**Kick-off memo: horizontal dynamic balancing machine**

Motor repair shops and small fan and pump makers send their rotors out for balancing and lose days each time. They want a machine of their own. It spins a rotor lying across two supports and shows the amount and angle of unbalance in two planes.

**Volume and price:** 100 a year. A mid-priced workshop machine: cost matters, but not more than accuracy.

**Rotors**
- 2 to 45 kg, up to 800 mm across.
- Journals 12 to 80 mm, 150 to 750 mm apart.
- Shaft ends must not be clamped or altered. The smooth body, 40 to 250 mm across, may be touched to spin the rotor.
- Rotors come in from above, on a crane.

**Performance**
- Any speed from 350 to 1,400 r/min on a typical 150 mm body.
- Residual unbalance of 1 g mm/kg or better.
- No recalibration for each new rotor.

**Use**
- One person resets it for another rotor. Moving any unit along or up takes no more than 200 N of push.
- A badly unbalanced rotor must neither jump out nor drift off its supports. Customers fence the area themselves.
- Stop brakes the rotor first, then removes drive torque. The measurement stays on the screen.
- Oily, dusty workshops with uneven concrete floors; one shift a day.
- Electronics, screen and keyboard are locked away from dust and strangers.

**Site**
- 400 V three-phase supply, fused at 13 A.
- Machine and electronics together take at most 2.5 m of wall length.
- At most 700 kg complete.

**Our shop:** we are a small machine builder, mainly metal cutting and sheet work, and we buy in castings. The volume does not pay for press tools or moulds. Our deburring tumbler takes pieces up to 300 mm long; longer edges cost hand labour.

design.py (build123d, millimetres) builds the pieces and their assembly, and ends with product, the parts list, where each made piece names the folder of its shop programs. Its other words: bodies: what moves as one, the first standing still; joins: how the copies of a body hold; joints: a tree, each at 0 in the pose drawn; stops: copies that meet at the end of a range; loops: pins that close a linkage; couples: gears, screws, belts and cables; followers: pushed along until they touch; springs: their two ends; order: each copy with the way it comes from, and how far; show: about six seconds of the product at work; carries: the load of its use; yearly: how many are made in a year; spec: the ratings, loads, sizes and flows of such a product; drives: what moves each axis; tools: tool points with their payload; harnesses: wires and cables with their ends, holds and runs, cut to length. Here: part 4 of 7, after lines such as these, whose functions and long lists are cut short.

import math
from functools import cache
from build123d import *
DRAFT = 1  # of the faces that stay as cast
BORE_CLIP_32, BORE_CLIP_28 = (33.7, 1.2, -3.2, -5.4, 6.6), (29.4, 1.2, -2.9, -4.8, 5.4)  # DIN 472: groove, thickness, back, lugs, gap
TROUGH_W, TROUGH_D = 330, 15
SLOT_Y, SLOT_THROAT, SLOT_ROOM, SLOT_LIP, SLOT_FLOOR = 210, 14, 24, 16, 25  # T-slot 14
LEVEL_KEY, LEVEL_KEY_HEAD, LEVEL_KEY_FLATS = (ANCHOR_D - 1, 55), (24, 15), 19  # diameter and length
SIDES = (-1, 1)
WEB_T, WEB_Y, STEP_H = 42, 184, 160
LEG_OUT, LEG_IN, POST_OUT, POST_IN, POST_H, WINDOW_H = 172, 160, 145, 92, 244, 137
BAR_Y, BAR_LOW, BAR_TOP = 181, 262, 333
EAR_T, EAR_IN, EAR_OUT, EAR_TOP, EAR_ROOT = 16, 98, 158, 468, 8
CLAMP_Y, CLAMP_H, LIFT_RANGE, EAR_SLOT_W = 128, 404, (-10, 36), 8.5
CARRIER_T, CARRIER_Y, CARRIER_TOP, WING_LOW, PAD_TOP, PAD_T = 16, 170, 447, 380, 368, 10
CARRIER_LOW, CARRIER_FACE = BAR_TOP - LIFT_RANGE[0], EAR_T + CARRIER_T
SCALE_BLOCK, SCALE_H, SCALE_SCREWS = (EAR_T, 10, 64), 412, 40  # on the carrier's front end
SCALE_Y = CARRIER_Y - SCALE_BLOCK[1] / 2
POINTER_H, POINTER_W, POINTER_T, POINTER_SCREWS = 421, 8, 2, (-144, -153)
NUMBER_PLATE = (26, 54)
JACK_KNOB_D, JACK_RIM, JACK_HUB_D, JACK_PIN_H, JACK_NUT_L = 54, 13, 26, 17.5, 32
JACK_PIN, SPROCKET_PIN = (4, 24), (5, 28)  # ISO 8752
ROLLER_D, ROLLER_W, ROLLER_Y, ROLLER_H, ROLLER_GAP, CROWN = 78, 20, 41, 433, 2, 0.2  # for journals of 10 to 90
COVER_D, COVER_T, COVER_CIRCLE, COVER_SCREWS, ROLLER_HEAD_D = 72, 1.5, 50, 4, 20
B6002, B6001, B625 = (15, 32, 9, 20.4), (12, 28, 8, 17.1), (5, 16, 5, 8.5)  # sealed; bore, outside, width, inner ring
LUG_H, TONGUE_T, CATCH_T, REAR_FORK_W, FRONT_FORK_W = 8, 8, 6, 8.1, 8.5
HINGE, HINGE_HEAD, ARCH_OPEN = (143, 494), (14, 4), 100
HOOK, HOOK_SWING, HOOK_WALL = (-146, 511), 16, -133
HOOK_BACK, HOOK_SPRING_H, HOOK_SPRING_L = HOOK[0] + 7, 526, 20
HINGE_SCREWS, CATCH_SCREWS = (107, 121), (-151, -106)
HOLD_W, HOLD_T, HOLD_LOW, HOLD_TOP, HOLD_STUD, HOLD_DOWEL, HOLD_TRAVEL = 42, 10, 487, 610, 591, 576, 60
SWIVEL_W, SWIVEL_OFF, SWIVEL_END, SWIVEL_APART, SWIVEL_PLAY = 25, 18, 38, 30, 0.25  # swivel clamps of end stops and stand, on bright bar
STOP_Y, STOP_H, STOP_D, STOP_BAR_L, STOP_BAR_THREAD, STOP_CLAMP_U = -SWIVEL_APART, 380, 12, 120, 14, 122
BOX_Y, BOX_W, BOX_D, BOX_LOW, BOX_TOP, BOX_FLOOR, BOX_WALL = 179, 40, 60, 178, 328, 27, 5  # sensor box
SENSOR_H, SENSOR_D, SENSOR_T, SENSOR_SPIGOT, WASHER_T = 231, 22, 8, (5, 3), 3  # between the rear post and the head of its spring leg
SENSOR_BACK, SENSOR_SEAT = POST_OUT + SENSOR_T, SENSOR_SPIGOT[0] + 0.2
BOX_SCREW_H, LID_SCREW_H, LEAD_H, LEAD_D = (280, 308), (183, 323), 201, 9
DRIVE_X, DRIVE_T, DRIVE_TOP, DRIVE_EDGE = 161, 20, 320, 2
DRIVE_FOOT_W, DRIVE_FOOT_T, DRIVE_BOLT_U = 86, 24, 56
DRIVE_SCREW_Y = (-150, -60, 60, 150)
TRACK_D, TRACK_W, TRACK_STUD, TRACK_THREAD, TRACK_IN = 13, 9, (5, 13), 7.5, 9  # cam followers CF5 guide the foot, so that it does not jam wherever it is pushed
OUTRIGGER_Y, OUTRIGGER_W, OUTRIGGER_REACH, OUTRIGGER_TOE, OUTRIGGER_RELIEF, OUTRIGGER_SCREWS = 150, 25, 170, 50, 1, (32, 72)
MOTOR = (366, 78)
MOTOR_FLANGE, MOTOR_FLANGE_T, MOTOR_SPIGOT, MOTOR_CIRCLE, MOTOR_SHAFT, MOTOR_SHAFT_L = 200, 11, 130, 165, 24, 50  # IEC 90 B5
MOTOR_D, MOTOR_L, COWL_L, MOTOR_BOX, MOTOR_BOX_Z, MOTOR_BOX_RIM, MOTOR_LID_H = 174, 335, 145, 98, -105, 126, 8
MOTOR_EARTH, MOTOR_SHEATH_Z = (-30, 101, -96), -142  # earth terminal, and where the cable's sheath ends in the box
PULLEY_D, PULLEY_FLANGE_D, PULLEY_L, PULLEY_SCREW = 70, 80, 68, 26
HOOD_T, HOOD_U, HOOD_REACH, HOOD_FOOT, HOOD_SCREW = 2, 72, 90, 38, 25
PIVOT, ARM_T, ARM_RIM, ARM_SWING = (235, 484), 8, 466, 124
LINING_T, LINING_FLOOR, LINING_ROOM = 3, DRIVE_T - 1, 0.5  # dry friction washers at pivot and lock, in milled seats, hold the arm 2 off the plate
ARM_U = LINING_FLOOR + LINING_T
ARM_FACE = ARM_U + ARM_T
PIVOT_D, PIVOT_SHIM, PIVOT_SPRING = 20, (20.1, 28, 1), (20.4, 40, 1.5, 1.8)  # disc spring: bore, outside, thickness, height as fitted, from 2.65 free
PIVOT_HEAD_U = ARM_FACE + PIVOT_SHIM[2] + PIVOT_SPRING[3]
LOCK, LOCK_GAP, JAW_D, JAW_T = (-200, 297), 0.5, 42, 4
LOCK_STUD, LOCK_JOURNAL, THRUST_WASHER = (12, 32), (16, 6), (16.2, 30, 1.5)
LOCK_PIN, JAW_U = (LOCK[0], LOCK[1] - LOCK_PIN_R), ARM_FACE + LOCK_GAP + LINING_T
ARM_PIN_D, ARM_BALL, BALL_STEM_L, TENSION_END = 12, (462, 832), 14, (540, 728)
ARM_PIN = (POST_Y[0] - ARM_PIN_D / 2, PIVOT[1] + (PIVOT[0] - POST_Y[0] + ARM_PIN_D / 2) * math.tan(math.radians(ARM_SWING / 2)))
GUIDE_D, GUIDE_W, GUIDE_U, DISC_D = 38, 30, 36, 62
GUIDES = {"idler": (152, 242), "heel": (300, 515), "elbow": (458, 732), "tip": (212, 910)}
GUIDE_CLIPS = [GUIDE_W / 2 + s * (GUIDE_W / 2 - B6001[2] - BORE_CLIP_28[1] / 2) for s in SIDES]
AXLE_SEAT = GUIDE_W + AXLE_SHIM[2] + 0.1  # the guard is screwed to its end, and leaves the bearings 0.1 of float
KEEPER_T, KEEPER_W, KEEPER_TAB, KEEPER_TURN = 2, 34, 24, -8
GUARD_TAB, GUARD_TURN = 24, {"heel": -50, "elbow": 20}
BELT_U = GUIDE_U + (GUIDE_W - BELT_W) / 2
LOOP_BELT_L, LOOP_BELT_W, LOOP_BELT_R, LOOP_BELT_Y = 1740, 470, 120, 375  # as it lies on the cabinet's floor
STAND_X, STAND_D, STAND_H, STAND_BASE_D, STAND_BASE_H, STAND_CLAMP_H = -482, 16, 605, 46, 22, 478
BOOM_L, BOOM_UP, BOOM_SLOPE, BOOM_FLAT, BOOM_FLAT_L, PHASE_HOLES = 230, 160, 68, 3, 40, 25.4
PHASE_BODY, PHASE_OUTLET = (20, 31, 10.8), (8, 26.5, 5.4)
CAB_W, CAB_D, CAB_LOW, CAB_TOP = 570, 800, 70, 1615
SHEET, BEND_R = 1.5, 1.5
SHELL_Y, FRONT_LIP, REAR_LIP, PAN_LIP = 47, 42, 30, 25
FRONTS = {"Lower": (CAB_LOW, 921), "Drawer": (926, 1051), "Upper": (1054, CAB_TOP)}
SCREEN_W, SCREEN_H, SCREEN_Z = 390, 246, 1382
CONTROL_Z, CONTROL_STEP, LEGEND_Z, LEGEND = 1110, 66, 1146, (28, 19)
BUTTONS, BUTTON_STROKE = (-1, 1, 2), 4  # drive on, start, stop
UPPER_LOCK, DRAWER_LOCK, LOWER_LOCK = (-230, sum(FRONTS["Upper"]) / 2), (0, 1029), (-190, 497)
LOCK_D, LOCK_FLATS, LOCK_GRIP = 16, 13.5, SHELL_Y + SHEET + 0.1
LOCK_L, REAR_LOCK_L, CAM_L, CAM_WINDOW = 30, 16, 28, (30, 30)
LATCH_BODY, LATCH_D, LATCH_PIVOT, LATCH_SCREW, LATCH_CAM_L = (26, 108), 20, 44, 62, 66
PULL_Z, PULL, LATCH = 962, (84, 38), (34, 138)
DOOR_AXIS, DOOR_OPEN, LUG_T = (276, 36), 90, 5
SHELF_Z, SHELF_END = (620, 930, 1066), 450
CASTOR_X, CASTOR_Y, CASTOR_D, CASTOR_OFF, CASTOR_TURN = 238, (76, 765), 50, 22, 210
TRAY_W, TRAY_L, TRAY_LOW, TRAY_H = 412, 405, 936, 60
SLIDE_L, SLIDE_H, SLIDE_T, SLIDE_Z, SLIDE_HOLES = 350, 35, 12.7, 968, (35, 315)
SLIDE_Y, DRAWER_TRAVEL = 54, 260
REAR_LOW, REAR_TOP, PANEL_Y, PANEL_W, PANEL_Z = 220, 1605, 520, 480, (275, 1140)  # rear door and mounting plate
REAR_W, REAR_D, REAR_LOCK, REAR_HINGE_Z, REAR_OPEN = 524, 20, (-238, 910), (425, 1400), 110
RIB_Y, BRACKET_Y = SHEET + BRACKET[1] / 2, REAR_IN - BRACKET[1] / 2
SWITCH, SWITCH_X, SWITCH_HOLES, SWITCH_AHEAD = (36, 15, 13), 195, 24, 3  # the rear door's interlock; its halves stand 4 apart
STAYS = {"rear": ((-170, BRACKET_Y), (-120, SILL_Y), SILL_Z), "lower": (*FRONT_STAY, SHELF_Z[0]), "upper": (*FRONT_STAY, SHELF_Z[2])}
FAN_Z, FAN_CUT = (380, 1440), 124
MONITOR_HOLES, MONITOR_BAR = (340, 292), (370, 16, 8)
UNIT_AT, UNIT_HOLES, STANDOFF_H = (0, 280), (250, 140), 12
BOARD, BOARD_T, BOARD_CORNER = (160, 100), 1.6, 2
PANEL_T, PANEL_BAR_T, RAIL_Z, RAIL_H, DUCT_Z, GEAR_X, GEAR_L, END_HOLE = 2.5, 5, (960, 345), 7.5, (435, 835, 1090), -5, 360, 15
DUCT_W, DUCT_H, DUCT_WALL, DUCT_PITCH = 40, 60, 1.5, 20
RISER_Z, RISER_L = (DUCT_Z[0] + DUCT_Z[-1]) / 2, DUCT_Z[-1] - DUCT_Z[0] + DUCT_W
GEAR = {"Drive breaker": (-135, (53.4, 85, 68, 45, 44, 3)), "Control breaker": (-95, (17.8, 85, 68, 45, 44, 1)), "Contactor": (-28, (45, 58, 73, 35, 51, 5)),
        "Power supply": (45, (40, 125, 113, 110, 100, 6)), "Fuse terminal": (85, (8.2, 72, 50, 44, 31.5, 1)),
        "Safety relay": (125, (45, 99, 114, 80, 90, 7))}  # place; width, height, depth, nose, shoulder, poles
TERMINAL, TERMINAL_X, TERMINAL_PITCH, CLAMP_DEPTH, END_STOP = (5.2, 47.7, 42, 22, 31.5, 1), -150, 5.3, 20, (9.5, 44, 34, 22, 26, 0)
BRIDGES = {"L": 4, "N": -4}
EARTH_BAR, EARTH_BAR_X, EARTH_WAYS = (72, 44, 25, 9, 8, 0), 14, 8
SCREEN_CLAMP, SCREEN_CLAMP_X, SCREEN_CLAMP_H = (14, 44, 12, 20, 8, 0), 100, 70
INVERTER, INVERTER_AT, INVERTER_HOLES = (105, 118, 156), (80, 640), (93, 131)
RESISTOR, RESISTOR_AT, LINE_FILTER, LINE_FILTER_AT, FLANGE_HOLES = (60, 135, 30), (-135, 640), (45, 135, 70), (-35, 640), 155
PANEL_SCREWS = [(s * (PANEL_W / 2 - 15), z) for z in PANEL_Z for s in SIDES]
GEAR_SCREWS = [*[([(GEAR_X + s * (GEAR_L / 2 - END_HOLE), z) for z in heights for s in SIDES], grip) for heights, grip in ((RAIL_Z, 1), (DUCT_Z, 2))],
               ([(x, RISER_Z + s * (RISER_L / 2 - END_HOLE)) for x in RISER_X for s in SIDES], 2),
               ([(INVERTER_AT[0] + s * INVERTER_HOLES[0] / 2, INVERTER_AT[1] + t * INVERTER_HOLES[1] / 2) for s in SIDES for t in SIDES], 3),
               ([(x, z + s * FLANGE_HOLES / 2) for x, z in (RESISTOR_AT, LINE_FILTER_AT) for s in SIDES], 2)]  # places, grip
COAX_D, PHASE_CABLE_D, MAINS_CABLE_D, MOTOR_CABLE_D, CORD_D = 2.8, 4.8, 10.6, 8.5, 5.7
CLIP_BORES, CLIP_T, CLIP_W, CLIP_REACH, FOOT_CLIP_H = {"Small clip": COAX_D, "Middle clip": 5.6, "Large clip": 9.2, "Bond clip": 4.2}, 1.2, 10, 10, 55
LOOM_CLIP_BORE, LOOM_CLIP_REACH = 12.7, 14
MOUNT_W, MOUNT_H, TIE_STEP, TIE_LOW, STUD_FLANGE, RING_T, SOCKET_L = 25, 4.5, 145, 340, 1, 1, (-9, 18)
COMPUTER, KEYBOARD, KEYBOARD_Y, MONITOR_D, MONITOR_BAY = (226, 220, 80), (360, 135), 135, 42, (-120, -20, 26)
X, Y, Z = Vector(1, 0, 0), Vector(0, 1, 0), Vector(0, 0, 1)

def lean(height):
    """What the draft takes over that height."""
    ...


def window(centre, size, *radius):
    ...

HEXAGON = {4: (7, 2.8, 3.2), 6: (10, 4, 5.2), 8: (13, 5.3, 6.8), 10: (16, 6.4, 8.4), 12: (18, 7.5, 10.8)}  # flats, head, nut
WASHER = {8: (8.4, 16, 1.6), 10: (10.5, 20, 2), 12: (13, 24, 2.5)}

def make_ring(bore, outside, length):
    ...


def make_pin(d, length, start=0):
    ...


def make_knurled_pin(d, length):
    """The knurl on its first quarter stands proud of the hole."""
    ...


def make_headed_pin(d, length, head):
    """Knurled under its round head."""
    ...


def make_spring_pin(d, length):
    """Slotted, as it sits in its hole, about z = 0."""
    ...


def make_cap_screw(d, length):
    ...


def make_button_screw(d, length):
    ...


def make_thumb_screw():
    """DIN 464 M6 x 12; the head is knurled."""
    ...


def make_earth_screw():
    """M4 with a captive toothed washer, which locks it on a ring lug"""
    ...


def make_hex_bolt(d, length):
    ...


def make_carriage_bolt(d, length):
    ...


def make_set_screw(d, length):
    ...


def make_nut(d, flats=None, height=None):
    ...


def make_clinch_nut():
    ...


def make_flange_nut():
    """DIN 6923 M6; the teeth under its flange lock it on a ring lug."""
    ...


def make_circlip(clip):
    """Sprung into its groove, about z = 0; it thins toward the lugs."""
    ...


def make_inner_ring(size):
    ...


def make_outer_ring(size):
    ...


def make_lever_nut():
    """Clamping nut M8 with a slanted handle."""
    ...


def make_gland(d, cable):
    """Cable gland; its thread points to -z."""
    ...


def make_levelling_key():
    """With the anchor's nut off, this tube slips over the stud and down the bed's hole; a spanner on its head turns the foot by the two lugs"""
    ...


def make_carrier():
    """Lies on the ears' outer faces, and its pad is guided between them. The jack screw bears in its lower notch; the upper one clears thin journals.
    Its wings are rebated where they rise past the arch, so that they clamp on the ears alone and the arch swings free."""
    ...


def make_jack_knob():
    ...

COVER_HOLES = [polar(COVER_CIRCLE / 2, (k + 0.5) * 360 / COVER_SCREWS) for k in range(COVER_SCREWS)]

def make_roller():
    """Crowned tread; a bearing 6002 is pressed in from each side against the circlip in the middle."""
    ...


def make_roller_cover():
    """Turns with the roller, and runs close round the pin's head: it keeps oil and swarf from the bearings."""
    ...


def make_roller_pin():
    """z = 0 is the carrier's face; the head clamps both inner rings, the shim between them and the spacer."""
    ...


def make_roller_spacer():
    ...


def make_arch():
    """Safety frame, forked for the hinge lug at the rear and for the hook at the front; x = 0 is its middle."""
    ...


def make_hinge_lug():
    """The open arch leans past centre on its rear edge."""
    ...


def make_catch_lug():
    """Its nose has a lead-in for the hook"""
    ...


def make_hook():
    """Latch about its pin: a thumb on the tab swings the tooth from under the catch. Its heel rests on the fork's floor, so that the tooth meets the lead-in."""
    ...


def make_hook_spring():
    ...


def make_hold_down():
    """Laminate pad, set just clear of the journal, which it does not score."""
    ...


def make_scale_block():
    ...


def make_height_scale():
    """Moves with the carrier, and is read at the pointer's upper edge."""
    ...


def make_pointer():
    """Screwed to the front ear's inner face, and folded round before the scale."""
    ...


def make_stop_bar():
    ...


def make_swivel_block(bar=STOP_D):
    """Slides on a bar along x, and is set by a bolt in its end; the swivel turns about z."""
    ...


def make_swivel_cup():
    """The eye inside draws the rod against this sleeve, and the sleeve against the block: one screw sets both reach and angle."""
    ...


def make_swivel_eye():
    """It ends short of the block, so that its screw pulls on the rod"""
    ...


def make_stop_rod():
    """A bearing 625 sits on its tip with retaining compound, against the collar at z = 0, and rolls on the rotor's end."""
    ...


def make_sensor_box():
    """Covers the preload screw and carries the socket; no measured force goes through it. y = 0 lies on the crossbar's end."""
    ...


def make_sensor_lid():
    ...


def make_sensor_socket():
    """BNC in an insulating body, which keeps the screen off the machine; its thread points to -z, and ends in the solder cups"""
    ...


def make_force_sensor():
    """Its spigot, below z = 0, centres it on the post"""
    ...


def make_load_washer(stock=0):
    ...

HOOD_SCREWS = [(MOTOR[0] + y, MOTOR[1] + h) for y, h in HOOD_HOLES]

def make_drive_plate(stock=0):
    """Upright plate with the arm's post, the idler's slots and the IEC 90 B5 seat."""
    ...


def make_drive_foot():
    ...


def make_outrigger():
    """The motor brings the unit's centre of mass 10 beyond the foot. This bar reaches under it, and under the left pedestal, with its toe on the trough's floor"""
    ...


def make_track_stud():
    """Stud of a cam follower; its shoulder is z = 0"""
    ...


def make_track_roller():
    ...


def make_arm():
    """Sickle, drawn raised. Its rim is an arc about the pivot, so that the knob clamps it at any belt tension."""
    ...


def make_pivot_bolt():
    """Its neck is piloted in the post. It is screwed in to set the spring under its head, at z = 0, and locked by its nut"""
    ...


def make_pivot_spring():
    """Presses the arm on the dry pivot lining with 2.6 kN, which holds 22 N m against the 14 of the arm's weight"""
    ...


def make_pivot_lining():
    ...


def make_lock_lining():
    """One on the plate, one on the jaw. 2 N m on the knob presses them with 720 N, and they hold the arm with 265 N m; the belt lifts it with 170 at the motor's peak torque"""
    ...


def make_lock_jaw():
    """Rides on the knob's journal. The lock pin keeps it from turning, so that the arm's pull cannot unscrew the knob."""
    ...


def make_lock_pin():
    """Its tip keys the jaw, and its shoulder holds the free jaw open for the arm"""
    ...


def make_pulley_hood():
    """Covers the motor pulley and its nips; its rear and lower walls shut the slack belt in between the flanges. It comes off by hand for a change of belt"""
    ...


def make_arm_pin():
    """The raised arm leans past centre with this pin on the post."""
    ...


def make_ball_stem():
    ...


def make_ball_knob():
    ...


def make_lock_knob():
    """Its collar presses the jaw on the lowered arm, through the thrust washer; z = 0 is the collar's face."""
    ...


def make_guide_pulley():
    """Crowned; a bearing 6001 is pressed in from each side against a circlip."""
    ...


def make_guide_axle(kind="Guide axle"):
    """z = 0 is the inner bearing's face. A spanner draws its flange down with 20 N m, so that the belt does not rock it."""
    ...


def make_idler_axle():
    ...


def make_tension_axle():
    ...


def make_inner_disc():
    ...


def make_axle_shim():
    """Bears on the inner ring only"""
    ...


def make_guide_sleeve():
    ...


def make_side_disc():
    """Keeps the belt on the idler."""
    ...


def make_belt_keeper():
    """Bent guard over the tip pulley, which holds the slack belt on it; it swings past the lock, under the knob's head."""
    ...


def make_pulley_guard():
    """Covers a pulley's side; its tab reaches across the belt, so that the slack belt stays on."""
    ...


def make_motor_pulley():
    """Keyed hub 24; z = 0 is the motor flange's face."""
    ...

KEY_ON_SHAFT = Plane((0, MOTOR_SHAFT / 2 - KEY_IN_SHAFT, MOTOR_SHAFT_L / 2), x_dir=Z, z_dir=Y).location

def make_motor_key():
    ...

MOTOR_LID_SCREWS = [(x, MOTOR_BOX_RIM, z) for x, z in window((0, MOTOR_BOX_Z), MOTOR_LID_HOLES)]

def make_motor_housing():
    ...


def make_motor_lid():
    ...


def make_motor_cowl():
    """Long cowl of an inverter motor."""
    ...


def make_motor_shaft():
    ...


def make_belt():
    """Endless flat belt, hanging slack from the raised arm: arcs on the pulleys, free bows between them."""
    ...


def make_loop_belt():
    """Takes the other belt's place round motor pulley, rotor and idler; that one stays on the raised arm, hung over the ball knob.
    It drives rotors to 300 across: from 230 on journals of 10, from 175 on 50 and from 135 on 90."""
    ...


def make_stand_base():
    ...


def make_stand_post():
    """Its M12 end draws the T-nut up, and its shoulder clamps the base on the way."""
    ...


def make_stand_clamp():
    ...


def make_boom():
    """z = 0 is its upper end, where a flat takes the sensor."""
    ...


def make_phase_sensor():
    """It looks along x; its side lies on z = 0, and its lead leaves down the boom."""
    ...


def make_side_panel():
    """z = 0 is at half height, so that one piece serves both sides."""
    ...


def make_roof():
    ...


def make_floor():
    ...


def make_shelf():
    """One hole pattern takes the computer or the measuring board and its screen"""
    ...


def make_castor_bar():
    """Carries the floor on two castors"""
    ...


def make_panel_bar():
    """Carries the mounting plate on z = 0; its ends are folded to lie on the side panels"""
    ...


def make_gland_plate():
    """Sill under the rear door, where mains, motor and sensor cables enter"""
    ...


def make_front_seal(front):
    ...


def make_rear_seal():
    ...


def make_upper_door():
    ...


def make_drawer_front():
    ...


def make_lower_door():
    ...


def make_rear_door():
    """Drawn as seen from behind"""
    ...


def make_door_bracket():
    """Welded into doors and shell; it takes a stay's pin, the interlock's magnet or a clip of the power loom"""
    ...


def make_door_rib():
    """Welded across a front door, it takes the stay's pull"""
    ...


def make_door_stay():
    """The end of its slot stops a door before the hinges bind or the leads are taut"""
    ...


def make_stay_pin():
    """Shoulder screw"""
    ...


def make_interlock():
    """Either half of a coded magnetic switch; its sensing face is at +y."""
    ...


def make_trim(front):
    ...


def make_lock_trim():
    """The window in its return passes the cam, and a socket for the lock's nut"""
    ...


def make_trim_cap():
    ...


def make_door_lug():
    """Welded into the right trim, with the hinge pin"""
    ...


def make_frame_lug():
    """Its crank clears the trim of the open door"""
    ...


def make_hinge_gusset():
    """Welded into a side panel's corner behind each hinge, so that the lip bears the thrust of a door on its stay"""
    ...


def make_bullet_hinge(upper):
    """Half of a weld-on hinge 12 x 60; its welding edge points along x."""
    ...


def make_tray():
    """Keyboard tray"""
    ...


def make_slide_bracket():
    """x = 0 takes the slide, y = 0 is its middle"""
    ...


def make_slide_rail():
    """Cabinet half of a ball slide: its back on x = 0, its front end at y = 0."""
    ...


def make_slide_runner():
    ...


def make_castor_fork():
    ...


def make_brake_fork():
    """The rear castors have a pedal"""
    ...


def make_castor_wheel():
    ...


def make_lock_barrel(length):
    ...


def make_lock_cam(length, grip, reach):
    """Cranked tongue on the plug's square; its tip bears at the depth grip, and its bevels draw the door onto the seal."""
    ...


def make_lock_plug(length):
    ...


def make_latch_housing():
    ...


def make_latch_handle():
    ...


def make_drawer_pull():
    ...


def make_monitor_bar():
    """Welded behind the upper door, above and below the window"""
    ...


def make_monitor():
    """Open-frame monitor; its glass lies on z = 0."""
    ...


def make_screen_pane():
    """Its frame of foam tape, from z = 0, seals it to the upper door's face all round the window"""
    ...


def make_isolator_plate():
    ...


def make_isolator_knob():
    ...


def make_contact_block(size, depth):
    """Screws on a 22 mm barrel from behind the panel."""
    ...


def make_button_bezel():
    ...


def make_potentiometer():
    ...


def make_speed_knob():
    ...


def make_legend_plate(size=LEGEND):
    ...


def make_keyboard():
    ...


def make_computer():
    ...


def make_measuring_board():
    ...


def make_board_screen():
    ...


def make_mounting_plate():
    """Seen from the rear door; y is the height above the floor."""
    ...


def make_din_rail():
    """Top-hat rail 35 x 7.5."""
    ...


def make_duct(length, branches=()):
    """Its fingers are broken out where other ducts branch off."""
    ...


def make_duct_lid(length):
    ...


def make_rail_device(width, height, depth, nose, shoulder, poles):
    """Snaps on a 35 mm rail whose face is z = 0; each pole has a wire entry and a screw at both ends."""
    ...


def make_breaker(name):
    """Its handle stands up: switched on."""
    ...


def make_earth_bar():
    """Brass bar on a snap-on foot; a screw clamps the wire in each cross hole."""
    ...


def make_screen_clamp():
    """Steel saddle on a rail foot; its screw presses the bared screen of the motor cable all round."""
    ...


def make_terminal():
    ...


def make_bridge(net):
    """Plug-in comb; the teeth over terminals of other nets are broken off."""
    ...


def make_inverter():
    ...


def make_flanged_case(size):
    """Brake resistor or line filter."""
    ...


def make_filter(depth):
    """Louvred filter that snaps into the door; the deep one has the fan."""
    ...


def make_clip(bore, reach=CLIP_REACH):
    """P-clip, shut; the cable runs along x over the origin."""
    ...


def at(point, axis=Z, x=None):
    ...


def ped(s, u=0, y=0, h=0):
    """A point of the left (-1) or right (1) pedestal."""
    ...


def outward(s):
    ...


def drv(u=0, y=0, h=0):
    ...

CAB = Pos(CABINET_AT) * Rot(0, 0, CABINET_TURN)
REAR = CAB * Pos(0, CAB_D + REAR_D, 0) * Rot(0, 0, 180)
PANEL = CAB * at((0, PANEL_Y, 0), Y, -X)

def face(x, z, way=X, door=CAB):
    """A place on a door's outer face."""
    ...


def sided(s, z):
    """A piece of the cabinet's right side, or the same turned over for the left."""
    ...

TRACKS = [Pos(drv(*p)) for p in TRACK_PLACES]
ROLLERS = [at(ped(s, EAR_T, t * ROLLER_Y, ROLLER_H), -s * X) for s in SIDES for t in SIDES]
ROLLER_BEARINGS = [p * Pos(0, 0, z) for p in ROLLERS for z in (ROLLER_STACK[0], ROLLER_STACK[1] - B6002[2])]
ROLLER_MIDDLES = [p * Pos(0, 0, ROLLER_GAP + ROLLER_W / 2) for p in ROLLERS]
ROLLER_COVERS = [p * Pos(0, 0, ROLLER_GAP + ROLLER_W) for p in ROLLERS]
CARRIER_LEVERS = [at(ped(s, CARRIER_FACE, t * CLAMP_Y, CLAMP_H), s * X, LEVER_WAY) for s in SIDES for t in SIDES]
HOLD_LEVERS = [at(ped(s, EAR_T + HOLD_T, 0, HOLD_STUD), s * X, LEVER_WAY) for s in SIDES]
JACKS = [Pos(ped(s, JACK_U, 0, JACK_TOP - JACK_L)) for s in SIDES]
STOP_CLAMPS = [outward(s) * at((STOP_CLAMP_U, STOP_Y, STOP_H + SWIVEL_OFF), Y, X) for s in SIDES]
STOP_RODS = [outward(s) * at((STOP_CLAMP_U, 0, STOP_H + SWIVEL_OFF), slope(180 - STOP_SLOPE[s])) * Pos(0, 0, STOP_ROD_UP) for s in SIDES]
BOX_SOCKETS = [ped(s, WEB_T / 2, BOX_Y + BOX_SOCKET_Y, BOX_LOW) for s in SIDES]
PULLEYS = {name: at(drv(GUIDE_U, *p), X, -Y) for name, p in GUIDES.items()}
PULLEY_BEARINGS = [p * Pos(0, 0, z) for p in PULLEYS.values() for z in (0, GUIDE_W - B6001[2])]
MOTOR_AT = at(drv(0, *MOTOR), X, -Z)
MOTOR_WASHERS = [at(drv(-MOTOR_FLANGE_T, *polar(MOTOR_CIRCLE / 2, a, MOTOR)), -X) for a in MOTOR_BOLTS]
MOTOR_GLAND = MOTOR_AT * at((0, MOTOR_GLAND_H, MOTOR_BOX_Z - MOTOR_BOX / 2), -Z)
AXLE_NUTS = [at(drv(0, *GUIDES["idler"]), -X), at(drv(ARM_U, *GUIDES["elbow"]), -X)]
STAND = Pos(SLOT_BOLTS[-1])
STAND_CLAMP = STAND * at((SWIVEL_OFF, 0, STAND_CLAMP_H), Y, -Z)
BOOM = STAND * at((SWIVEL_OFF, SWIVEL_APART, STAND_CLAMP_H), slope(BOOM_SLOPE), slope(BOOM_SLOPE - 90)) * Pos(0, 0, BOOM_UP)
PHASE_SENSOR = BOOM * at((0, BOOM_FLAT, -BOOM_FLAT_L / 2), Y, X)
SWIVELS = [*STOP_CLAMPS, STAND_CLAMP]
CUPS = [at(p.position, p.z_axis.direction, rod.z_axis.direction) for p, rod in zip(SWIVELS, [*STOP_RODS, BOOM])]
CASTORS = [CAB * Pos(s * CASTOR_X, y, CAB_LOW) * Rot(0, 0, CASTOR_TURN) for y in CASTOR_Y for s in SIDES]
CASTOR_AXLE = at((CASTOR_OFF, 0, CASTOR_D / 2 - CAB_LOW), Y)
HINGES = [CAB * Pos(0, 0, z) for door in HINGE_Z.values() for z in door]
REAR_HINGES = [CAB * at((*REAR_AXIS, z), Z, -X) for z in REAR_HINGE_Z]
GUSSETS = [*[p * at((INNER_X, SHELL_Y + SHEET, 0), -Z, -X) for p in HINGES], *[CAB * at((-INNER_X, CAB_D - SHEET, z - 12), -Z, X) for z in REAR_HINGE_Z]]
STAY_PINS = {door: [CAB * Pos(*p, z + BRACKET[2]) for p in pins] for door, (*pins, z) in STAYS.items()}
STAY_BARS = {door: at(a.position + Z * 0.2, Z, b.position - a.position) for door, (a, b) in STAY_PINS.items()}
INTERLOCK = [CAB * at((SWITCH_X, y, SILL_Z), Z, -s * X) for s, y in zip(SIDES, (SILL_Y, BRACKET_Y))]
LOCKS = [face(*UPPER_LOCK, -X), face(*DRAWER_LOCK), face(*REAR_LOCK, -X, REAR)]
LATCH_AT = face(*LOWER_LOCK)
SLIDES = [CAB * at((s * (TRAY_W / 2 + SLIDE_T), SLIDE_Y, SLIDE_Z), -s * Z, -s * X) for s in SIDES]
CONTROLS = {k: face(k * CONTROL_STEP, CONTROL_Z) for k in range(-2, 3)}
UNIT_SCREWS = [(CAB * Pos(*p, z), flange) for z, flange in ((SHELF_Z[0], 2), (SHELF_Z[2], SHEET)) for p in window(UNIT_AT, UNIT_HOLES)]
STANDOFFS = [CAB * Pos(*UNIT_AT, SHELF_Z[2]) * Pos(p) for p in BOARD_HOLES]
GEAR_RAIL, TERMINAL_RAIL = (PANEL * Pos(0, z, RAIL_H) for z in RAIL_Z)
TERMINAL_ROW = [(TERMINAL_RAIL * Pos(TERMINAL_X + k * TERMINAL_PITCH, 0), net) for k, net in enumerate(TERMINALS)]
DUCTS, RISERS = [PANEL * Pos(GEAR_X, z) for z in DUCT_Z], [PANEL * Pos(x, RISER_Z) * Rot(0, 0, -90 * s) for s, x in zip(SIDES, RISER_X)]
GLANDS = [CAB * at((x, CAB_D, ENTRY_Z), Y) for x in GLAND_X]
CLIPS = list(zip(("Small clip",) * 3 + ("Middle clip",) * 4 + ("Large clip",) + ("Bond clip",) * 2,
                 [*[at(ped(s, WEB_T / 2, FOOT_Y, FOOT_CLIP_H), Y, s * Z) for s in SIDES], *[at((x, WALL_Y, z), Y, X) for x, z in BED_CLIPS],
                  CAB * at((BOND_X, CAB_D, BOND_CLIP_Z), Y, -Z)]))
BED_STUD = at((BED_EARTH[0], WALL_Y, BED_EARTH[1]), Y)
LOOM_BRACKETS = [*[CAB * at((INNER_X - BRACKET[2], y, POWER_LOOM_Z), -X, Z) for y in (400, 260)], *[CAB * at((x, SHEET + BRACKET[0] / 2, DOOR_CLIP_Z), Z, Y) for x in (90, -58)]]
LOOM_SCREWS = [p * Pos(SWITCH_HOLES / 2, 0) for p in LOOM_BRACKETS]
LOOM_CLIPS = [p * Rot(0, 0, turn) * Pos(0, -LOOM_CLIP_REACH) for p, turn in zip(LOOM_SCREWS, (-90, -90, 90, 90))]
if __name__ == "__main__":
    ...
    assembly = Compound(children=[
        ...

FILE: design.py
        *[p * make_jack_knob() for p in JACKS],  # Jack knob
        *[p * at((0, 0, JACK_PIN_H), Y, Z) * make_spring_pin(*JACK_PIN) for p in JACKS],  # Jack pin
        *[outward(s) * make_carrier() for s in SIDES],  # Carrier
        *[at(ped(s, 0, t * CLAMP_Y, CLAMP_H), -s * X, Y) * make_carriage_bolt(8, 50) for s in SIDES for t in SIDES],  # Carrier bolt
        *[p * make_ring(*WASHER[8]) for p in CARRIER_LEVERS],  # Carrier washer
        *[p * Pos(0, 0, WASHER[8][2]) * make_lever_nut() for p in CARRIER_LEVERS],  # Carrier lever
        *[Pos(ped(s, EAR_T / 2, -SCALE_Y, SCALE_H)) * make_scale_block() for s in SIDES],  # Scale block
        *[at(ped(s, CARRIER_FACE, -SCALE_Y, SCALE_H + t * SCALE_SCREWS / 2), s * X) * make_cap_screw(4, 25) for s in SIDES for t in SIDES],  # Scale screw
        *[at(ped(s, EAR_T / 2, -CARRIER_Y, SCALE_H), -Y, s * X) * make_height_scale() for s in SIDES],  # Height scale
        *[at(ped(s, 0, 0, POINTER_H), s * Z, s * X) * make_pointer() for s in SIDES],  # Pointer
        *[at(ped(s, -POINTER_T, y, POINTER_H), -s * X) * make_button_screw(3, 6) for s in SIDES for y in POINTER_SCREWS],  # Pointer screw
        *[at(ped(s, WEB_T / 2, lean(WEB_T / 2) - BAR_Y, (BAR_LOW + BAR_TOP) / 2), -Y, X) * Rot(0, s * DRAFT, 0) * make_legend_plate(NUMBER_PLATE) for s in SIDES],  # Number plate
        *[p * Pos(0, 0, ROLLER_GAP) * make_roller() for p in ROLLERS],  # Roller
        *[p * make_roller_cover() for p in ROLLER_COVERS],  # Roller cover
        *[p * Pos(*hole, COVER_T) * make_button_screw(3, 6) for p in ROLLER_COVERS for hole in COVER_HOLES],  # Cover screw
        *[p * make_roller_pin() for p in ROLLERS],  # Roller pin
        *[p * make_roller_spacer() for p in ROLLERS],  # Roller spacer
        *[p * make_circlip(BORE_CLIP_32) for p in ROLLER_MIDDLES],  # Roller circlip
        *[p * Pos(0, 0, -BORE_CLIP_32[1] / 2) * make_ring(B6002[0] + 0.1, 21, BORE_CLIP_32[1]) for p in ROLLER_MIDDLES],  # Roller shim
        *[p * make_inner_ring(B6002) for p in ROLLER_BEARINGS],  # Roller bearing inner
        *[p * make_outer_ring(B6002) for p in ROLLER_BEARINGS],  # Roller bearing outer
        *[outward(s) * at((CARRIER_FACE, STOP_Y, STOP_H), X) * make_stop_bar() for s in SIDES],  # Stop bar
        *[p * make_swivel_block() for p in STOP_CLAMPS],  # Stop clamp
        *[p * make_stop_rod() for p in STOP_RODS],  # Stop rod
        *[p * make_inner_ring(B625) for p in STOP_RODS],  # Stop bearing inner
        *[p * make_outer_ring(B625) for p in STOP_RODS],  # Stop bearing outer
        *[p * at((0, SWIVEL_OFF + bar / 2 + 20, 0), Y) * make_hex_bolt(8, 20) for p, bar in zip(SWIVELS, (STOP_D, STOP_D, STAND_D))],  # Clamp screw
        *[p * make_swivel_cup() for p in CUPS],  # Swivel cup
        *[p * make_swivel_eye() for p in CUPS],  # Swivel eye
        *[p * at((0, 0, -SWIVEL_W / 2), -Z) * make_cap_screw(8, 35) for p in SWIVELS],  # Swivel screw

        *[Pos(ped(s, EAR_T / 2)) * make_hinge_lug() for s in SIDES],  # Hinge lug
        *[Pos(ped(s, EAR_T / 2)) * make_catch_lug() for s in SIDES],  # Catch lug
        *[Pos(ped(s, EAR_T / 2, y, EAR_TOP + LUG_H - 5.2)) * make_cap_screw(5, 12) for s in SIDES for y in HINGE_SCREWS + CATCH_SCREWS],  # Lug screw
        *[Pos(ped(s, EAR_T / 2)) * make_arch() for s in SIDES],  # Arch
        *[at(ped(s, 0, *HINGE), s * X) * make_headed_pin(8, EAR_T, HINGE_HEAD) for s in SIDES],  # Arch pin
        *[Pos(ped(s, EAR_T / 2, *HOOK)) * make_hook() for s in SIDES],  # Hook
        *[at(ped(s, 0, *HOOK), s * X) * make_knurled_pin(5, EAR_T) for s in SIDES],  # Hook pin
        *[at(ped(s, EAR_T / 2, HOOK_BACK, HOOK_SPRING_H), Y) * make_hook_spring() for s in SIDES],  # Hook spring
        *[outward(s) * make_hold_down() for s in SIDES],  # Hold down
        *[at(ped(s, 0, 0, HOLD_STUD), -s * X) * make_set_screw(8, 40) for s in SIDES],  # Hold down stud
        *[at(ped(s, 0, 0, HOLD_DOWEL), s * X) * make_knurled_pin(8, 24) for s in SIDES],  # Hold down dowel
        *[p * make_ring(*WASHER[8]) for p in HOLD_LEVERS],  # Hold down washer
        *[p * Pos(0, 0, WASHER[8][2]) * make_lever_nut() for p in HOLD_LEVERS],  # Hold down lever

        *[at(ped(s, WEB_T / 2, POST_OUT, SENSOR_H), Y) * make_force_sensor() for s in SIDES],  # Force sensor
        *[at(ped(s, WEB_T / 2, SENSOR_BACK, SENSOR_H), Y) * make_load_washer() for s in SIDES],  # Load washer
        *[at(ped(s, WEB_T / 2, SENSOR_BACK + WASHER_T + 25, SENSOR_H), Y) * make_set_screw(10, 25) for s in SIDES],  # Preload screw
        *[at(ped(s, WEB_T / 2, LEG_OUT, SENSOR_H), Y) * make_nut(10, 16, 5) for s in SIDES],  # Preload nut
        *[Pos(ped(s, WEB_T / 2, BOX_Y)) * make_sensor_box() for s in SIDES],  # Sensor box
        *[at(ped(s, WEB_T / 2, BOX_Y + BOX_FLOOR, h), Y) * make_cap_screw(6, 40) for s in SIDES for h in BOX_SCREW_H],  # Box screw
        *[Pos(ped(s, WEB_T / 2, BOX_Y + BOX_D)) * make_sensor_lid() for s in SIDES],  # Sensor lid
        *[at(ped(s, WEB_T / 2, BOX_Y + BOX_D + 2, h), Y) * make_button_screw(4, 8) for s in SIDES for h in LID_SCREW_H],  # Lid screw
        *[at(p, -Z) * make_sensor_socket() for p in BOX_SOCKETS],  # Sensor socket
        *[p * make_clip(CLIP_BORES[name]) for name, p in CLIPS if name == "Small clip"],  # Small clip
        *[p * make_clip(CLIP_BORES[name]) for name, p in CLIPS if name == "Middle clip"],  # Middle clip
        *[p * make_clip(CLIP_BORES[name]) for name, p in CLIPS if name == "Large clip"],  # Large clip
        *[p * make_clip(CLIP_BORES[name]) for name, p in CLIPS if name == "Bond clip"],  # Bond clip
        *[p * Pos(0, CLIP_REACH, 2 * CLIP_T) * make_button_screw(4, 10) for _, p in CLIPS],  # Clip screw
        CLIPS[-1][1] * at((0, CLIP_REACH, -SHEET), -Z) * make_nut(4),  # Clip nut-1
        BED_STUD * Pos(0, 0, 15) * make_set_screw(6, 25),  # Bed earth stud-1
        BED_STUD * make_nut(6),  # Bed stud nut-1
        BED_STUD * Pos(0, 0, HEXAGON[6][2] + RING_T) * make_flange_nut(),  # Bed earth nut-1

        Pos(drv()) * make_drive_foot(),  # Drive foot-1
        *[p * make_track_stud() for p in TRACKS],  # Track stud
        *[p * Pos(0, 0, -TRACK_W - 0.5) * make_track_roller() for p in TRACKS],  # Track roller
        Pos(drv(0, OUTRIGGER_Y)) * make_outrigger(),  # Outrigger-1
        *[at(drv(u, OUTRIGGER_Y, 10 - TROUGH_D), -Z) * make_cap_screw(8, 20) for u in OUTRIGGER_SCREWS],  # Outrigger screw
        Pos(drv()) * make_drive_plate(),  # Drive plate-1
        *[at(drv(DRIVE_T / 2, y, 9), -Z) * make_cap_screw(8, 30) for y in DRIVE_SCREW_Y],  # Drive plate screw
        *[Pos(drv(DRIVE_BOLT_U, t * SLOT_Y, DRIVE_FOOT_T)) * make_ring(*WASHER[12]) for t in SIDES],  # Drive washer
        *[Pos(drv(DRIVE_BOLT_U, t * SLOT_Y, DRIVE_FOOT_T + WASHER[12][2])) * make_hex_bolt(12, 50) for t in SIDES],  # Drive bolt
        MOTOR_AT * make_motor_housing(),  # Motor housing-1
        MOTOR_AT * make_motor_lid(),  # Motor lid-1

        *[MOTOR_AT * at(Vector(p) + Y * MOTOR_LID_H, Y) * make_button_screw(4, 16) for p in MOTOR_LID_SCREWS],  # Motor lid screw
        MOTOR_AT * at(Vector(MOTOR_EARTH) + Y * RING_T, Y) * make_earth_screw(),  # Motor earth screw-1
        MOTOR_AT * make_motor_cowl(),  # Motor cowl-1
        MOTOR_AT * make_motor_shaft(),  # Motor shaft-1
        MOTOR_AT * KEY_ON_SHAFT * make_motor_key(),  # Motor key-1
        *[p * make_ring(*WASHER[10]) for p in MOTOR_WASHERS],  # Motor washer
        *[p * Pos(0, 0, WASHER[10][2]) * make_hex_bolt(10, 25) for p in MOTOR_WASHERS],  # Motor bolt
        MOTOR_AT * make_motor_pulley(),  # Motor pulley-1
        MOTOR_AT * at((0, MOTOR_SHAFT / 2 + 9, PULLEY_SCREW), Y) * make_set_screw(6, 6),  # Pulley screw-1
        at(drv(0, *MOTOR), X, Y) * make_pulley_hood(),  # Pulley hood-1
        *[at(drv(DRIVE_T + HOOD_T, *p), X) * make_thumb_screw() for p in HOOD_SCREWS],  # Hood screw
        Pos(drv(ARM_U)) * make_arm(),  # Arm-1
        at(drv(PIVOT_HEAD_U, *PIVOT), X) * make_pivot_bolt(),  # Pivot bolt-1
        at(drv(LINING_FLOOR, *PIVOT), X) * make_pivot_lining(),  # Pivot lining-1
        at(drv(ARM_FACE, *PIVOT), X) * make_ring(*PIVOT_SHIM),  # Pivot shim-1
        at(drv(ARM_FACE + PIVOT_SHIM[2], *PIVOT), X) * make_pivot_spring(),  # Pivot spring-1
        at(drv(0, *PIVOT), -X) * make_nut(12),  # Pivot nut-1
        at(drv(ARM_U, *ARM_PIN), -X) * make_arm_pin(),  # Arm pin-1
        at(drv(ARM_U, *ARM_BALL), -X) * make_ball_stem(),  # Ball stem-1
        at(drv(ARM_U - BALL_STEM_L, *ARM_BALL), -X) * make_ball_knob(),  # Ball knob-1
        *[at(drv(u, *LOCK), s * X, s * Y) * make_lock_lining() for u, s in ((LINING_FLOOR, 1), (JAW_U, -1))],  # Lock lining
        at(drv(LINING_FLOOR, *LOCK_PIN), X, Z) * make_lock_pin(),  # Lock pin-1
        at(drv(JAW_U, *LOCK), X, Y) * make_lock_jaw(),  # Lock jaw-1
        at(drv(JAW_U + JAW_T, *LOCK), X) * make_ring(*THRUST_WASHER),  # Thrust washer-1
        at(drv(JAW_U + JAW_T + THRUST_WASHER[2], *LOCK), X) * make_lock_knob(),  # Lock knob-1
        PULLEYS["idler"] * make_idler_axle(),  # Idler axle-1
        PULLEYS["elbow"] * make_tension_axle(),  # Tension axle-1
        *[PULLEYS[name] * make_guide_axle() for name in ("heel", "tip")],  # Guide axle
        *[p * make_ring(*WASHER[10]) for p in AXLE_NUTS],  # Axle washer
        *[p * Pos(0, 0, WASHER[10][2]) * make_nut(10) for p in AXLE_NUTS],  # Axle nut
        at(drv(ARM_FACE, *GUIDES["elbow"]), X) * make_inner_disc(),  # Inner disc-1
        *[p * make_guide_pulley() for p in PULLEYS.values()],  # Guide pulley
        *[p * make_inner_ring(B6001) for p in PULLEY_BEARINGS],  # Pulley bearing inner
        *[p * make_outer_ring(B6001) for p in PULLEY_BEARINGS],  # Pulley bearing outer
        *[p * Pos(0, 0, B6001[2]) * make_guide_sleeve() for p in PULLEYS.values()],  # Guide sleeve
        *[p * Pos(0, 0, z) * make_circlip(BORE_CLIP_28) for p in PULLEYS.values() for z in GUIDE_CLIPS],  # Pulley circlip
        *[p * Pos(0, 0, GUIDE_W) * make_axle_shim() for p in PULLEYS.values()],  # Axle shim
        PULLEYS["idler"] * Pos(0, 0, AXLE_SEAT) * make_side_disc(),  # Side disc-1
        *[PULLEYS[name] * Pos(0, 0, AXLE_SEAT) * Rot(0, 0, 180 + turn) * make_pulley_guard() for name, turn in GUARD_TURN.items()],  # Pulley guard
        PULLEYS["tip"] * Pos(0, 0, AXLE_SEAT) * Rot(0, 0, KEEPER_TURN) * make_belt_keeper(),  # Belt keeper-1
        *[p * Pos(0, 0, AXLE_SEAT + KEEPER_T) * make_button_screw(6, 12) for p in PULLEYS.values()],  # Disc screw
        Pos(drv(BELT_U)) * make_belt(),  # Belt-1
        CAB * Pos(0, LOOP_BELT_Y, CAB_LOW + SHEET) * make_loop_belt(),  # Loop belt-1
        CAB * at((0, LOOP_BELT_Y, CAB_LOW + SHEET + LEVEL_KEY_FLATS / 2), X, Z) * make_levelling_key(),  # Levelling key-1

        STAND * make_stand_base(),  # Stand base-1
        STAND * make_stand_post(),  # Stand post-1
        STAND_CLAMP * make_stand_clamp(),  # Stand clamp-1
        BOOM * make_boom(),  # Boom-1
        PHASE_SENSOR * make_phase_sensor(),  # Phase sensor-1
        *[PHASE_SENSOR * Pos(0, s * PHASE_HOLES / 2, PHASE_BODY[2]) * make_cap_screw(3, 16) for s in SIDES],  # Phase sensor screw

        *[sided(s, (CAB_LOW + CAB_TOP) / 2) * make_side_panel() for s in SIDES],  # Side panel
        sided(1, CAB_TOP) * make_roof(),  # Roof-1
        sided(-1, CAB_LOW) * make_floor(),  # Floor-1
        *[sided(1, z) * make_shelf() for z in SHELF_Z],  # Shelf
        CAB * make_gland_plate(),  # Gland plate-1
        *[CAB * Pos(0, y, CAB_LOW + SHEET) * make_castor_bar() for y in CASTOR_Y],  # Castor bar
        *[PANEL * Pos(0, z, -PANEL_T) * make_panel_bar() for z in PANEL_Z],  # Panel bar
        *[CAB * at((s * (TRAY_W / 2 + SLIDE_T), SLIDE_Y + SLIDE_L / 2, SHELF_Z[1]), Z, s * X) * make_slide_bracket() for s in SIDES],  # Slide bracket
        *[p * make_castor_fork() for p in CASTORS[:2]],  # Castor fork
        *[p * CASTOR_AXLE * make_castor_wheel() for p in CASTORS[:2]],  # Castor wheel
        *[p * make_brake_fork() for p in CASTORS[2:]],  # Rear castor fork
        *[p * CASTOR_AXLE * make_castor_wheel() for p in CASTORS[2:]],  # Rear castor wheel
        *[p * make_frame_lug() for p in HINGES],  # Frame lug
        *[p * make_hinge_gusset() for p in GUSSETS],  # Hinge gusset
        *[p * make_door_lug() for p in HINGES],  # Door lug
        *[p * at((*DOOR_AXIS, LUG_T), -Z) * make_knurled_pin(6, 16) for p in HINGES],  # Door pin
        CAB * make_lower_door(),  # Lower door-1
        CAB * make_drawer_front(),  # Drawer front-1
        CAB * make_upper_door(),  # Upper door-1
        *[sided(s, sum(FRONTS["Lower"]) / 2) * make_trim("Lower") for s in SIDES],  # Lower trim
        *[sided(s, sum(FRONTS["Drawer"]) / 2) * make_trim("Drawer") for s in SIDES],  # Drawer trim
        sided(1, UPPER_LOCK[1]) * make_trim("Upper"),  # Upper trim-1
        sided(-1, UPPER_LOCK[1]) * make_lock_trim(),  # Lock trim-1
        *[sided(s, FRONTS[front][1] - SHEET / 2) * make_trim_cap() for front in ("Drawer", "Upper") for s in SIDES],  # Trim cap
        REAR * make_rear_door(),  # Rear door-1
        *[p * Rot(0, 0, 90) * make_bullet_hinge(False) for p in REAR_HINGES],  # Rear hinge pin
        *[p * Rot(0, 0, 180) * make_bullet_hinge(True) for p in REAR_HINGES],  # Rear hinge barrel
        CAB * Pos(0, SHELL_Y) * make_front_seal("Lower"),  # Lower seal-1
        CAB * Pos(0, SHELL_Y) * make_front_seal("Drawer"),  # Drawer seal-1
        CAB * Pos(0, SHELL_Y) * make_front_seal("Upper"),  # Upper seal-1
        REAR * Pos(0, REAR_D) * make_rear_seal(),  # Rear seal-1
        *[p * make_door_bracket() for p in (STAY_PINS["rear"][0], INTERLOCK[1], *[guide for _, guide in STAY_PINS.values()], *LOOM_BRACKETS)],  # Door bracket
        *[p * make_clip(LOOM_CLIP_BORE, LOOM_CLIP_REACH) for p in LOOM_CLIPS],  # Loom clip
        *[p * Pos(0, 0, 2 * CLIP_T) * make_button_screw(4, 8) for p in LOOM_SCREWS],  # Loom clip screw
        *[CAB * Pos(0, RIB_Y, STAYS[door][2]) * make_door_rib() for door in ("lower", "upper")],  # Door rib
        *[p * make_door_stay() for p in STAY_BARS.values()],  # Door stay
        *[p * make_stay_pin() for pins in STAY_PINS.values() for p in pins],  # Stay pin
        INTERLOCK[0] * make_interlock(),  # Door switch-1
        INTERLOCK[1] * make_interlock(),  # Door magnet-1
        *[p * Pos(s * SWITCH_HOLES / 2, 0, SWITCH[2]) * make_button_screw(4, 20) for p in INTERLOCK for s in SIDES],  # Switch screw
        *[INTERLOCK[0] * at((s * SWITCH_HOLES / 2, 0, -SHEET), -Z) * make_nut(4) for s in SIDES],  # Switch nut
        face(0, FAN_Z[0], X, REAR) * make_filter(75),  # Filter fan-1
        face(0, FAN_Z[1], X, REAR) * make_filter(18),  # Outlet filter-1
        *[p * make_lock_barrel(LOCK_L) for p in LOCKS[:2]],  # Lock barrel
        *[p * make_lock_plug(LOCK_L) for p in LOCKS[:2]],  # Lock plug
        *[p * make_lock_cam(LOCK_L, LOCK_GRIP, CAM_L) for p in LOCKS[:2]],  # Lock cam
        LOCKS[2] * make_lock_barrel(REAR_LOCK_L),  # Rear lock barrel-1
        LOCKS[2] * make_lock_plug(REAR_LOCK_L),  # Rear lock plug-1
        LOCKS[2] * make_lock_cam(REAR_LOCK_L, REAR_D + SHEET + 0.1, CAM_L),  # Rear lock cam-1
        *[p * Pos(0, 0, -SHEET - 3) * Rot(0, 0, 30) * make_nut(LOCK_D, 19, 3) for p in LOCKS],  # Lock nut
        LATCH_AT * make_latch_housing(),  # Latch housing-1
        LATCH_AT * Pos(0, LATCH_PIVOT, 0) * make_latch_handle(),  # Latch handle-1
        LATCH_AT * at((0, LATCH_PIVOT, 0), Z, -X) * make_lock_cam(LATCH_D, LOCK_GRIP, LATCH_CAM_L),  # Latch cam-1
        LATCH_AT * Pos(0, -LATCH_PIVOT - 6, 2) * make_pin(19.9, 8),  # Latch button-1
        *[LATCH_AT * at((0, s * LATCH_SCREW, -SHEET), -Z) * make_button_screw(4, 6) for s in SIDES],  # Latch screw
        face(0, PULL_Z) * make_drawer_pull(),  # Drawer pull-1
        CAB * Pos(0, 0, TRAY_LOW) * make_tray(),  # Tray-1
        CAB * Pos(0, KEYBOARD_Y, TRAY_LOW + SHEET) * make_keyboard(),  # Keyboard-1
        *[p * make_slide_rail() for p in SLIDES],  # Slide rail
        *[p * make_slide_runner() for p in SLIDES],  # Slide runner
        *[p * at((x, y, 0), way) * make_button_screw(4, 6) for x, way in ((-SHEET, -X), (SLIDE_T + SHEET, X)) for p in SLIDES for y in SLIDE_HOLES],  # Slide screw

        face(0, SCREEN_Z) * Pos(0, 0, -SHEET) * make_monitor(),  # Monitor-1
        face(0, SCREEN_Z) * make_screen_pane(),  # Screen pane-1
        *[CAB * at((0, SHEET, SCREEN_Z + s * MONITOR_HOLES[1] / 2), Y, X) * make_monitor_bar() for s in SIDES],  # Monitor bar
        *[CAB * at((x, SHEET + MONITOR_BAR[2] + 2, z), Y) * make_button_screw(4, 8) for x, z in window((0, SCREEN_Z), MONITOR_HOLES)],  # Monitor screw
        CONTROLS[-2] * make_isolator_plate(),  # Isolator plate-1
        CONTROLS[-2] * make_isolator_knob(),  # Isolator knob-1
        CONTROLS[-2] * make_contact_block((54, 54), 70),  # Isolator block-1
        *[CONTROLS[k] * make_button_bezel() for k in BUTTONS[:2]],  # Button bezel
        *[CONTROLS[k] * make_pin(22.5, 8, 5) for k in BUTTONS[:2]],  # Green button
        *[CONTROLS[k] * make_contact_block((30, 40), 52) for k in BUTTONS[:2]],  # Button block
        CONTROLS[BUTTONS[2]] * make_button_bezel(),  # Stop bezel-1
        CONTROLS[BUTTONS[2]] * make_pin(22.5, 8, 5),  # Red button-1
        CONTROLS[BUTTONS[2]] * make_contact_block((30, 40), 52),  # Stop block-1
        CONTROLS[0] * make_potentiometer(),  # Potentiometer-1
        CONTROLS[0] * make_nut(7, 10, 2),  # Potentiometer nut-1
        CONTROLS[0] * make_speed_knob(),  # Speed knob-1
        *[face(k * CONTROL_STEP, LEGEND_Z) * make_legend_plate() for k in range(-1, 3)],  # Legend plate

        CAB * Pos(*UNIT_AT, SHELF_Z[0]) * make_computer(),  # Computer-1
        CAB * Pos(*UNIT_AT, SHELF_Z[2] + STANDOFF_H) * make_measuring_board(),  # Measuring board-1
        *[p * make_nut(3, 5.5, STANDOFF_H) for p in STANDOFFS],  # Standoff
        *[p * at((0, 0, z), way) * make_button_screw(3, 6) for z, way in ((-SHEET, -Z), (STANDOFF_H + BOARD_T, Z)) for p in STANDOFFS],  # Board screw
        CAB * Pos(*UNIT_AT, SHELF_Z[2]) * make_board_screen(),  # Board screen-1
        *[p * Pos(0, 0, flange) * make_button_screw(4, 6) for p, flange in UNIT_SCREWS],  # Unit screw
        *[p * at((0, 0, -SHEET), -Z) * make_clinch_nut() for p, _ in UNIT_SCREWS],  # Unit nut
        PANEL * make_mounting_plate(),  # Mounting plate-1
        *[PANEL * Pos(*p) * make_button_screw(5, 10) for p in PANEL_SCREWS],  # Mounting plate screw
        *[PANEL * Pos(GEAR_X, z) * make_din_rail() for z in RAIL_Z],  # DIN rail
        *[p * make_duct(GEAR_L) for p in DUCTS],  # Duct
        *[p * Pos(0, 0, DUCT_H) * make_duct_lid(GEAR_L) for p in DUCTS],  # Duct lid
        RISERS[0] * make_duct(RISER_L, tuple(z - RISER_Z for z in DUCT_Z)),  # Power duct-1
        RISERS[1] * make_duct(RISER_L, tuple(RISER_Z - z for z in DUCT_Z)),  # Signal duct-1
        *[p * Pos(0, 0, DUCT_H) * make_duct_lid(RISER_L) for p in RISERS],  # Riser lid
        PANEL * Pos(*INVERTER_AT) * make_inverter(),  # Inverter-1
        PANEL * Pos(*RESISTOR_AT) * make_flanged_case(RESISTOR),  # Brake resistor-1
        PANEL * Pos(*LINE_FILTER_AT) * make_flanged_case(LINE_FILTER),  # Line filter-1
        *[PANEL * Pos(*p, grip) * make_button_screw(4, 8) for places, grip in GEAR_SCREWS for p in places],  # Gear screw
        *[PANEL * at((*p, -PANEL_T), -Z) * make_clinch_nut() for places, _ in GEAR_SCREWS for p in places],  # Gear nut
        GEAR_RAIL * Pos(GEAR["Drive breaker"][0], 0) * make_breaker("Drive breaker"),  # Drive breaker-1
        GEAR_RAIL * Pos(GEAR["Control breaker"][0], 0) * make_breaker("Control breaker"),  # Control breaker-1
        GEAR_RAIL * Pos(GEAR["Contactor"][0], 0) * make_rail_device(*GEAR["Contactor"][1]),  # Contactor-1
        GEAR_RAIL * Pos(GEAR["Power supply"][0], 0) * make_rail_device(*GEAR["Power supply"][1]),  # Power supply-1
        GEAR_RAIL * Pos(GEAR["Fuse terminal"][0], 0) * make_rail_device(*GEAR["Fuse terminal"][1]),  # Fuse terminal-1
        GEAR_RAIL * Pos(GEAR["Safety relay"][0], 0) * make_rail_device(*GEAR["Safety relay"][1]),  # Safety relay-1
        TERMINAL_RAIL * Pos(EARTH_BAR_X, 0) * make_earth_bar(),  # Earth bar-1
        TERMINAL_RAIL * Pos(SCREEN_CLAMP_X, 0) * make_screen_clamp(),  # Screen clamp-1
        *[p * make_terminal() for p, net in TERMINAL_ROW if net != "PE"],  # Terminal
        *[p * make_terminal() for p, net in TERMINAL_ROW if net == "PE"],  # Earth terminal
        *[TERMINAL_ROW[k][0] * Pos(s * (TERMINAL_PITCH + END_STOP[0]) / 2, 0) * make_rail_device(*END_STOP) for k, s in zip((0, -1), SIDES)],  # Rail stop
        TERMINAL_RAIL * Pos(TERMINAL_X, BRIDGES["L"], TERMINAL[2]) * make_bridge("L"),  # Live bridge-1
        TERMINAL_RAIL * Pos(TERMINAL_X, BRIDGES["N"], TERMINAL[2]) * make_bridge("N"),  # Neutral bridge-1
        GLANDS[0] * make_gland(20, MAINS_CABLE_D),  # Cable gland-1
        *[p * make_gland(20, MOTOR_CABLE_D) for p in (GLANDS[1], MOTOR_GLAND)],  # EMC gland
        GLANDS[0] * at((0, 0, -SHEET), -Z) * make_nut(20, 26, 5),  # Gland nut-1
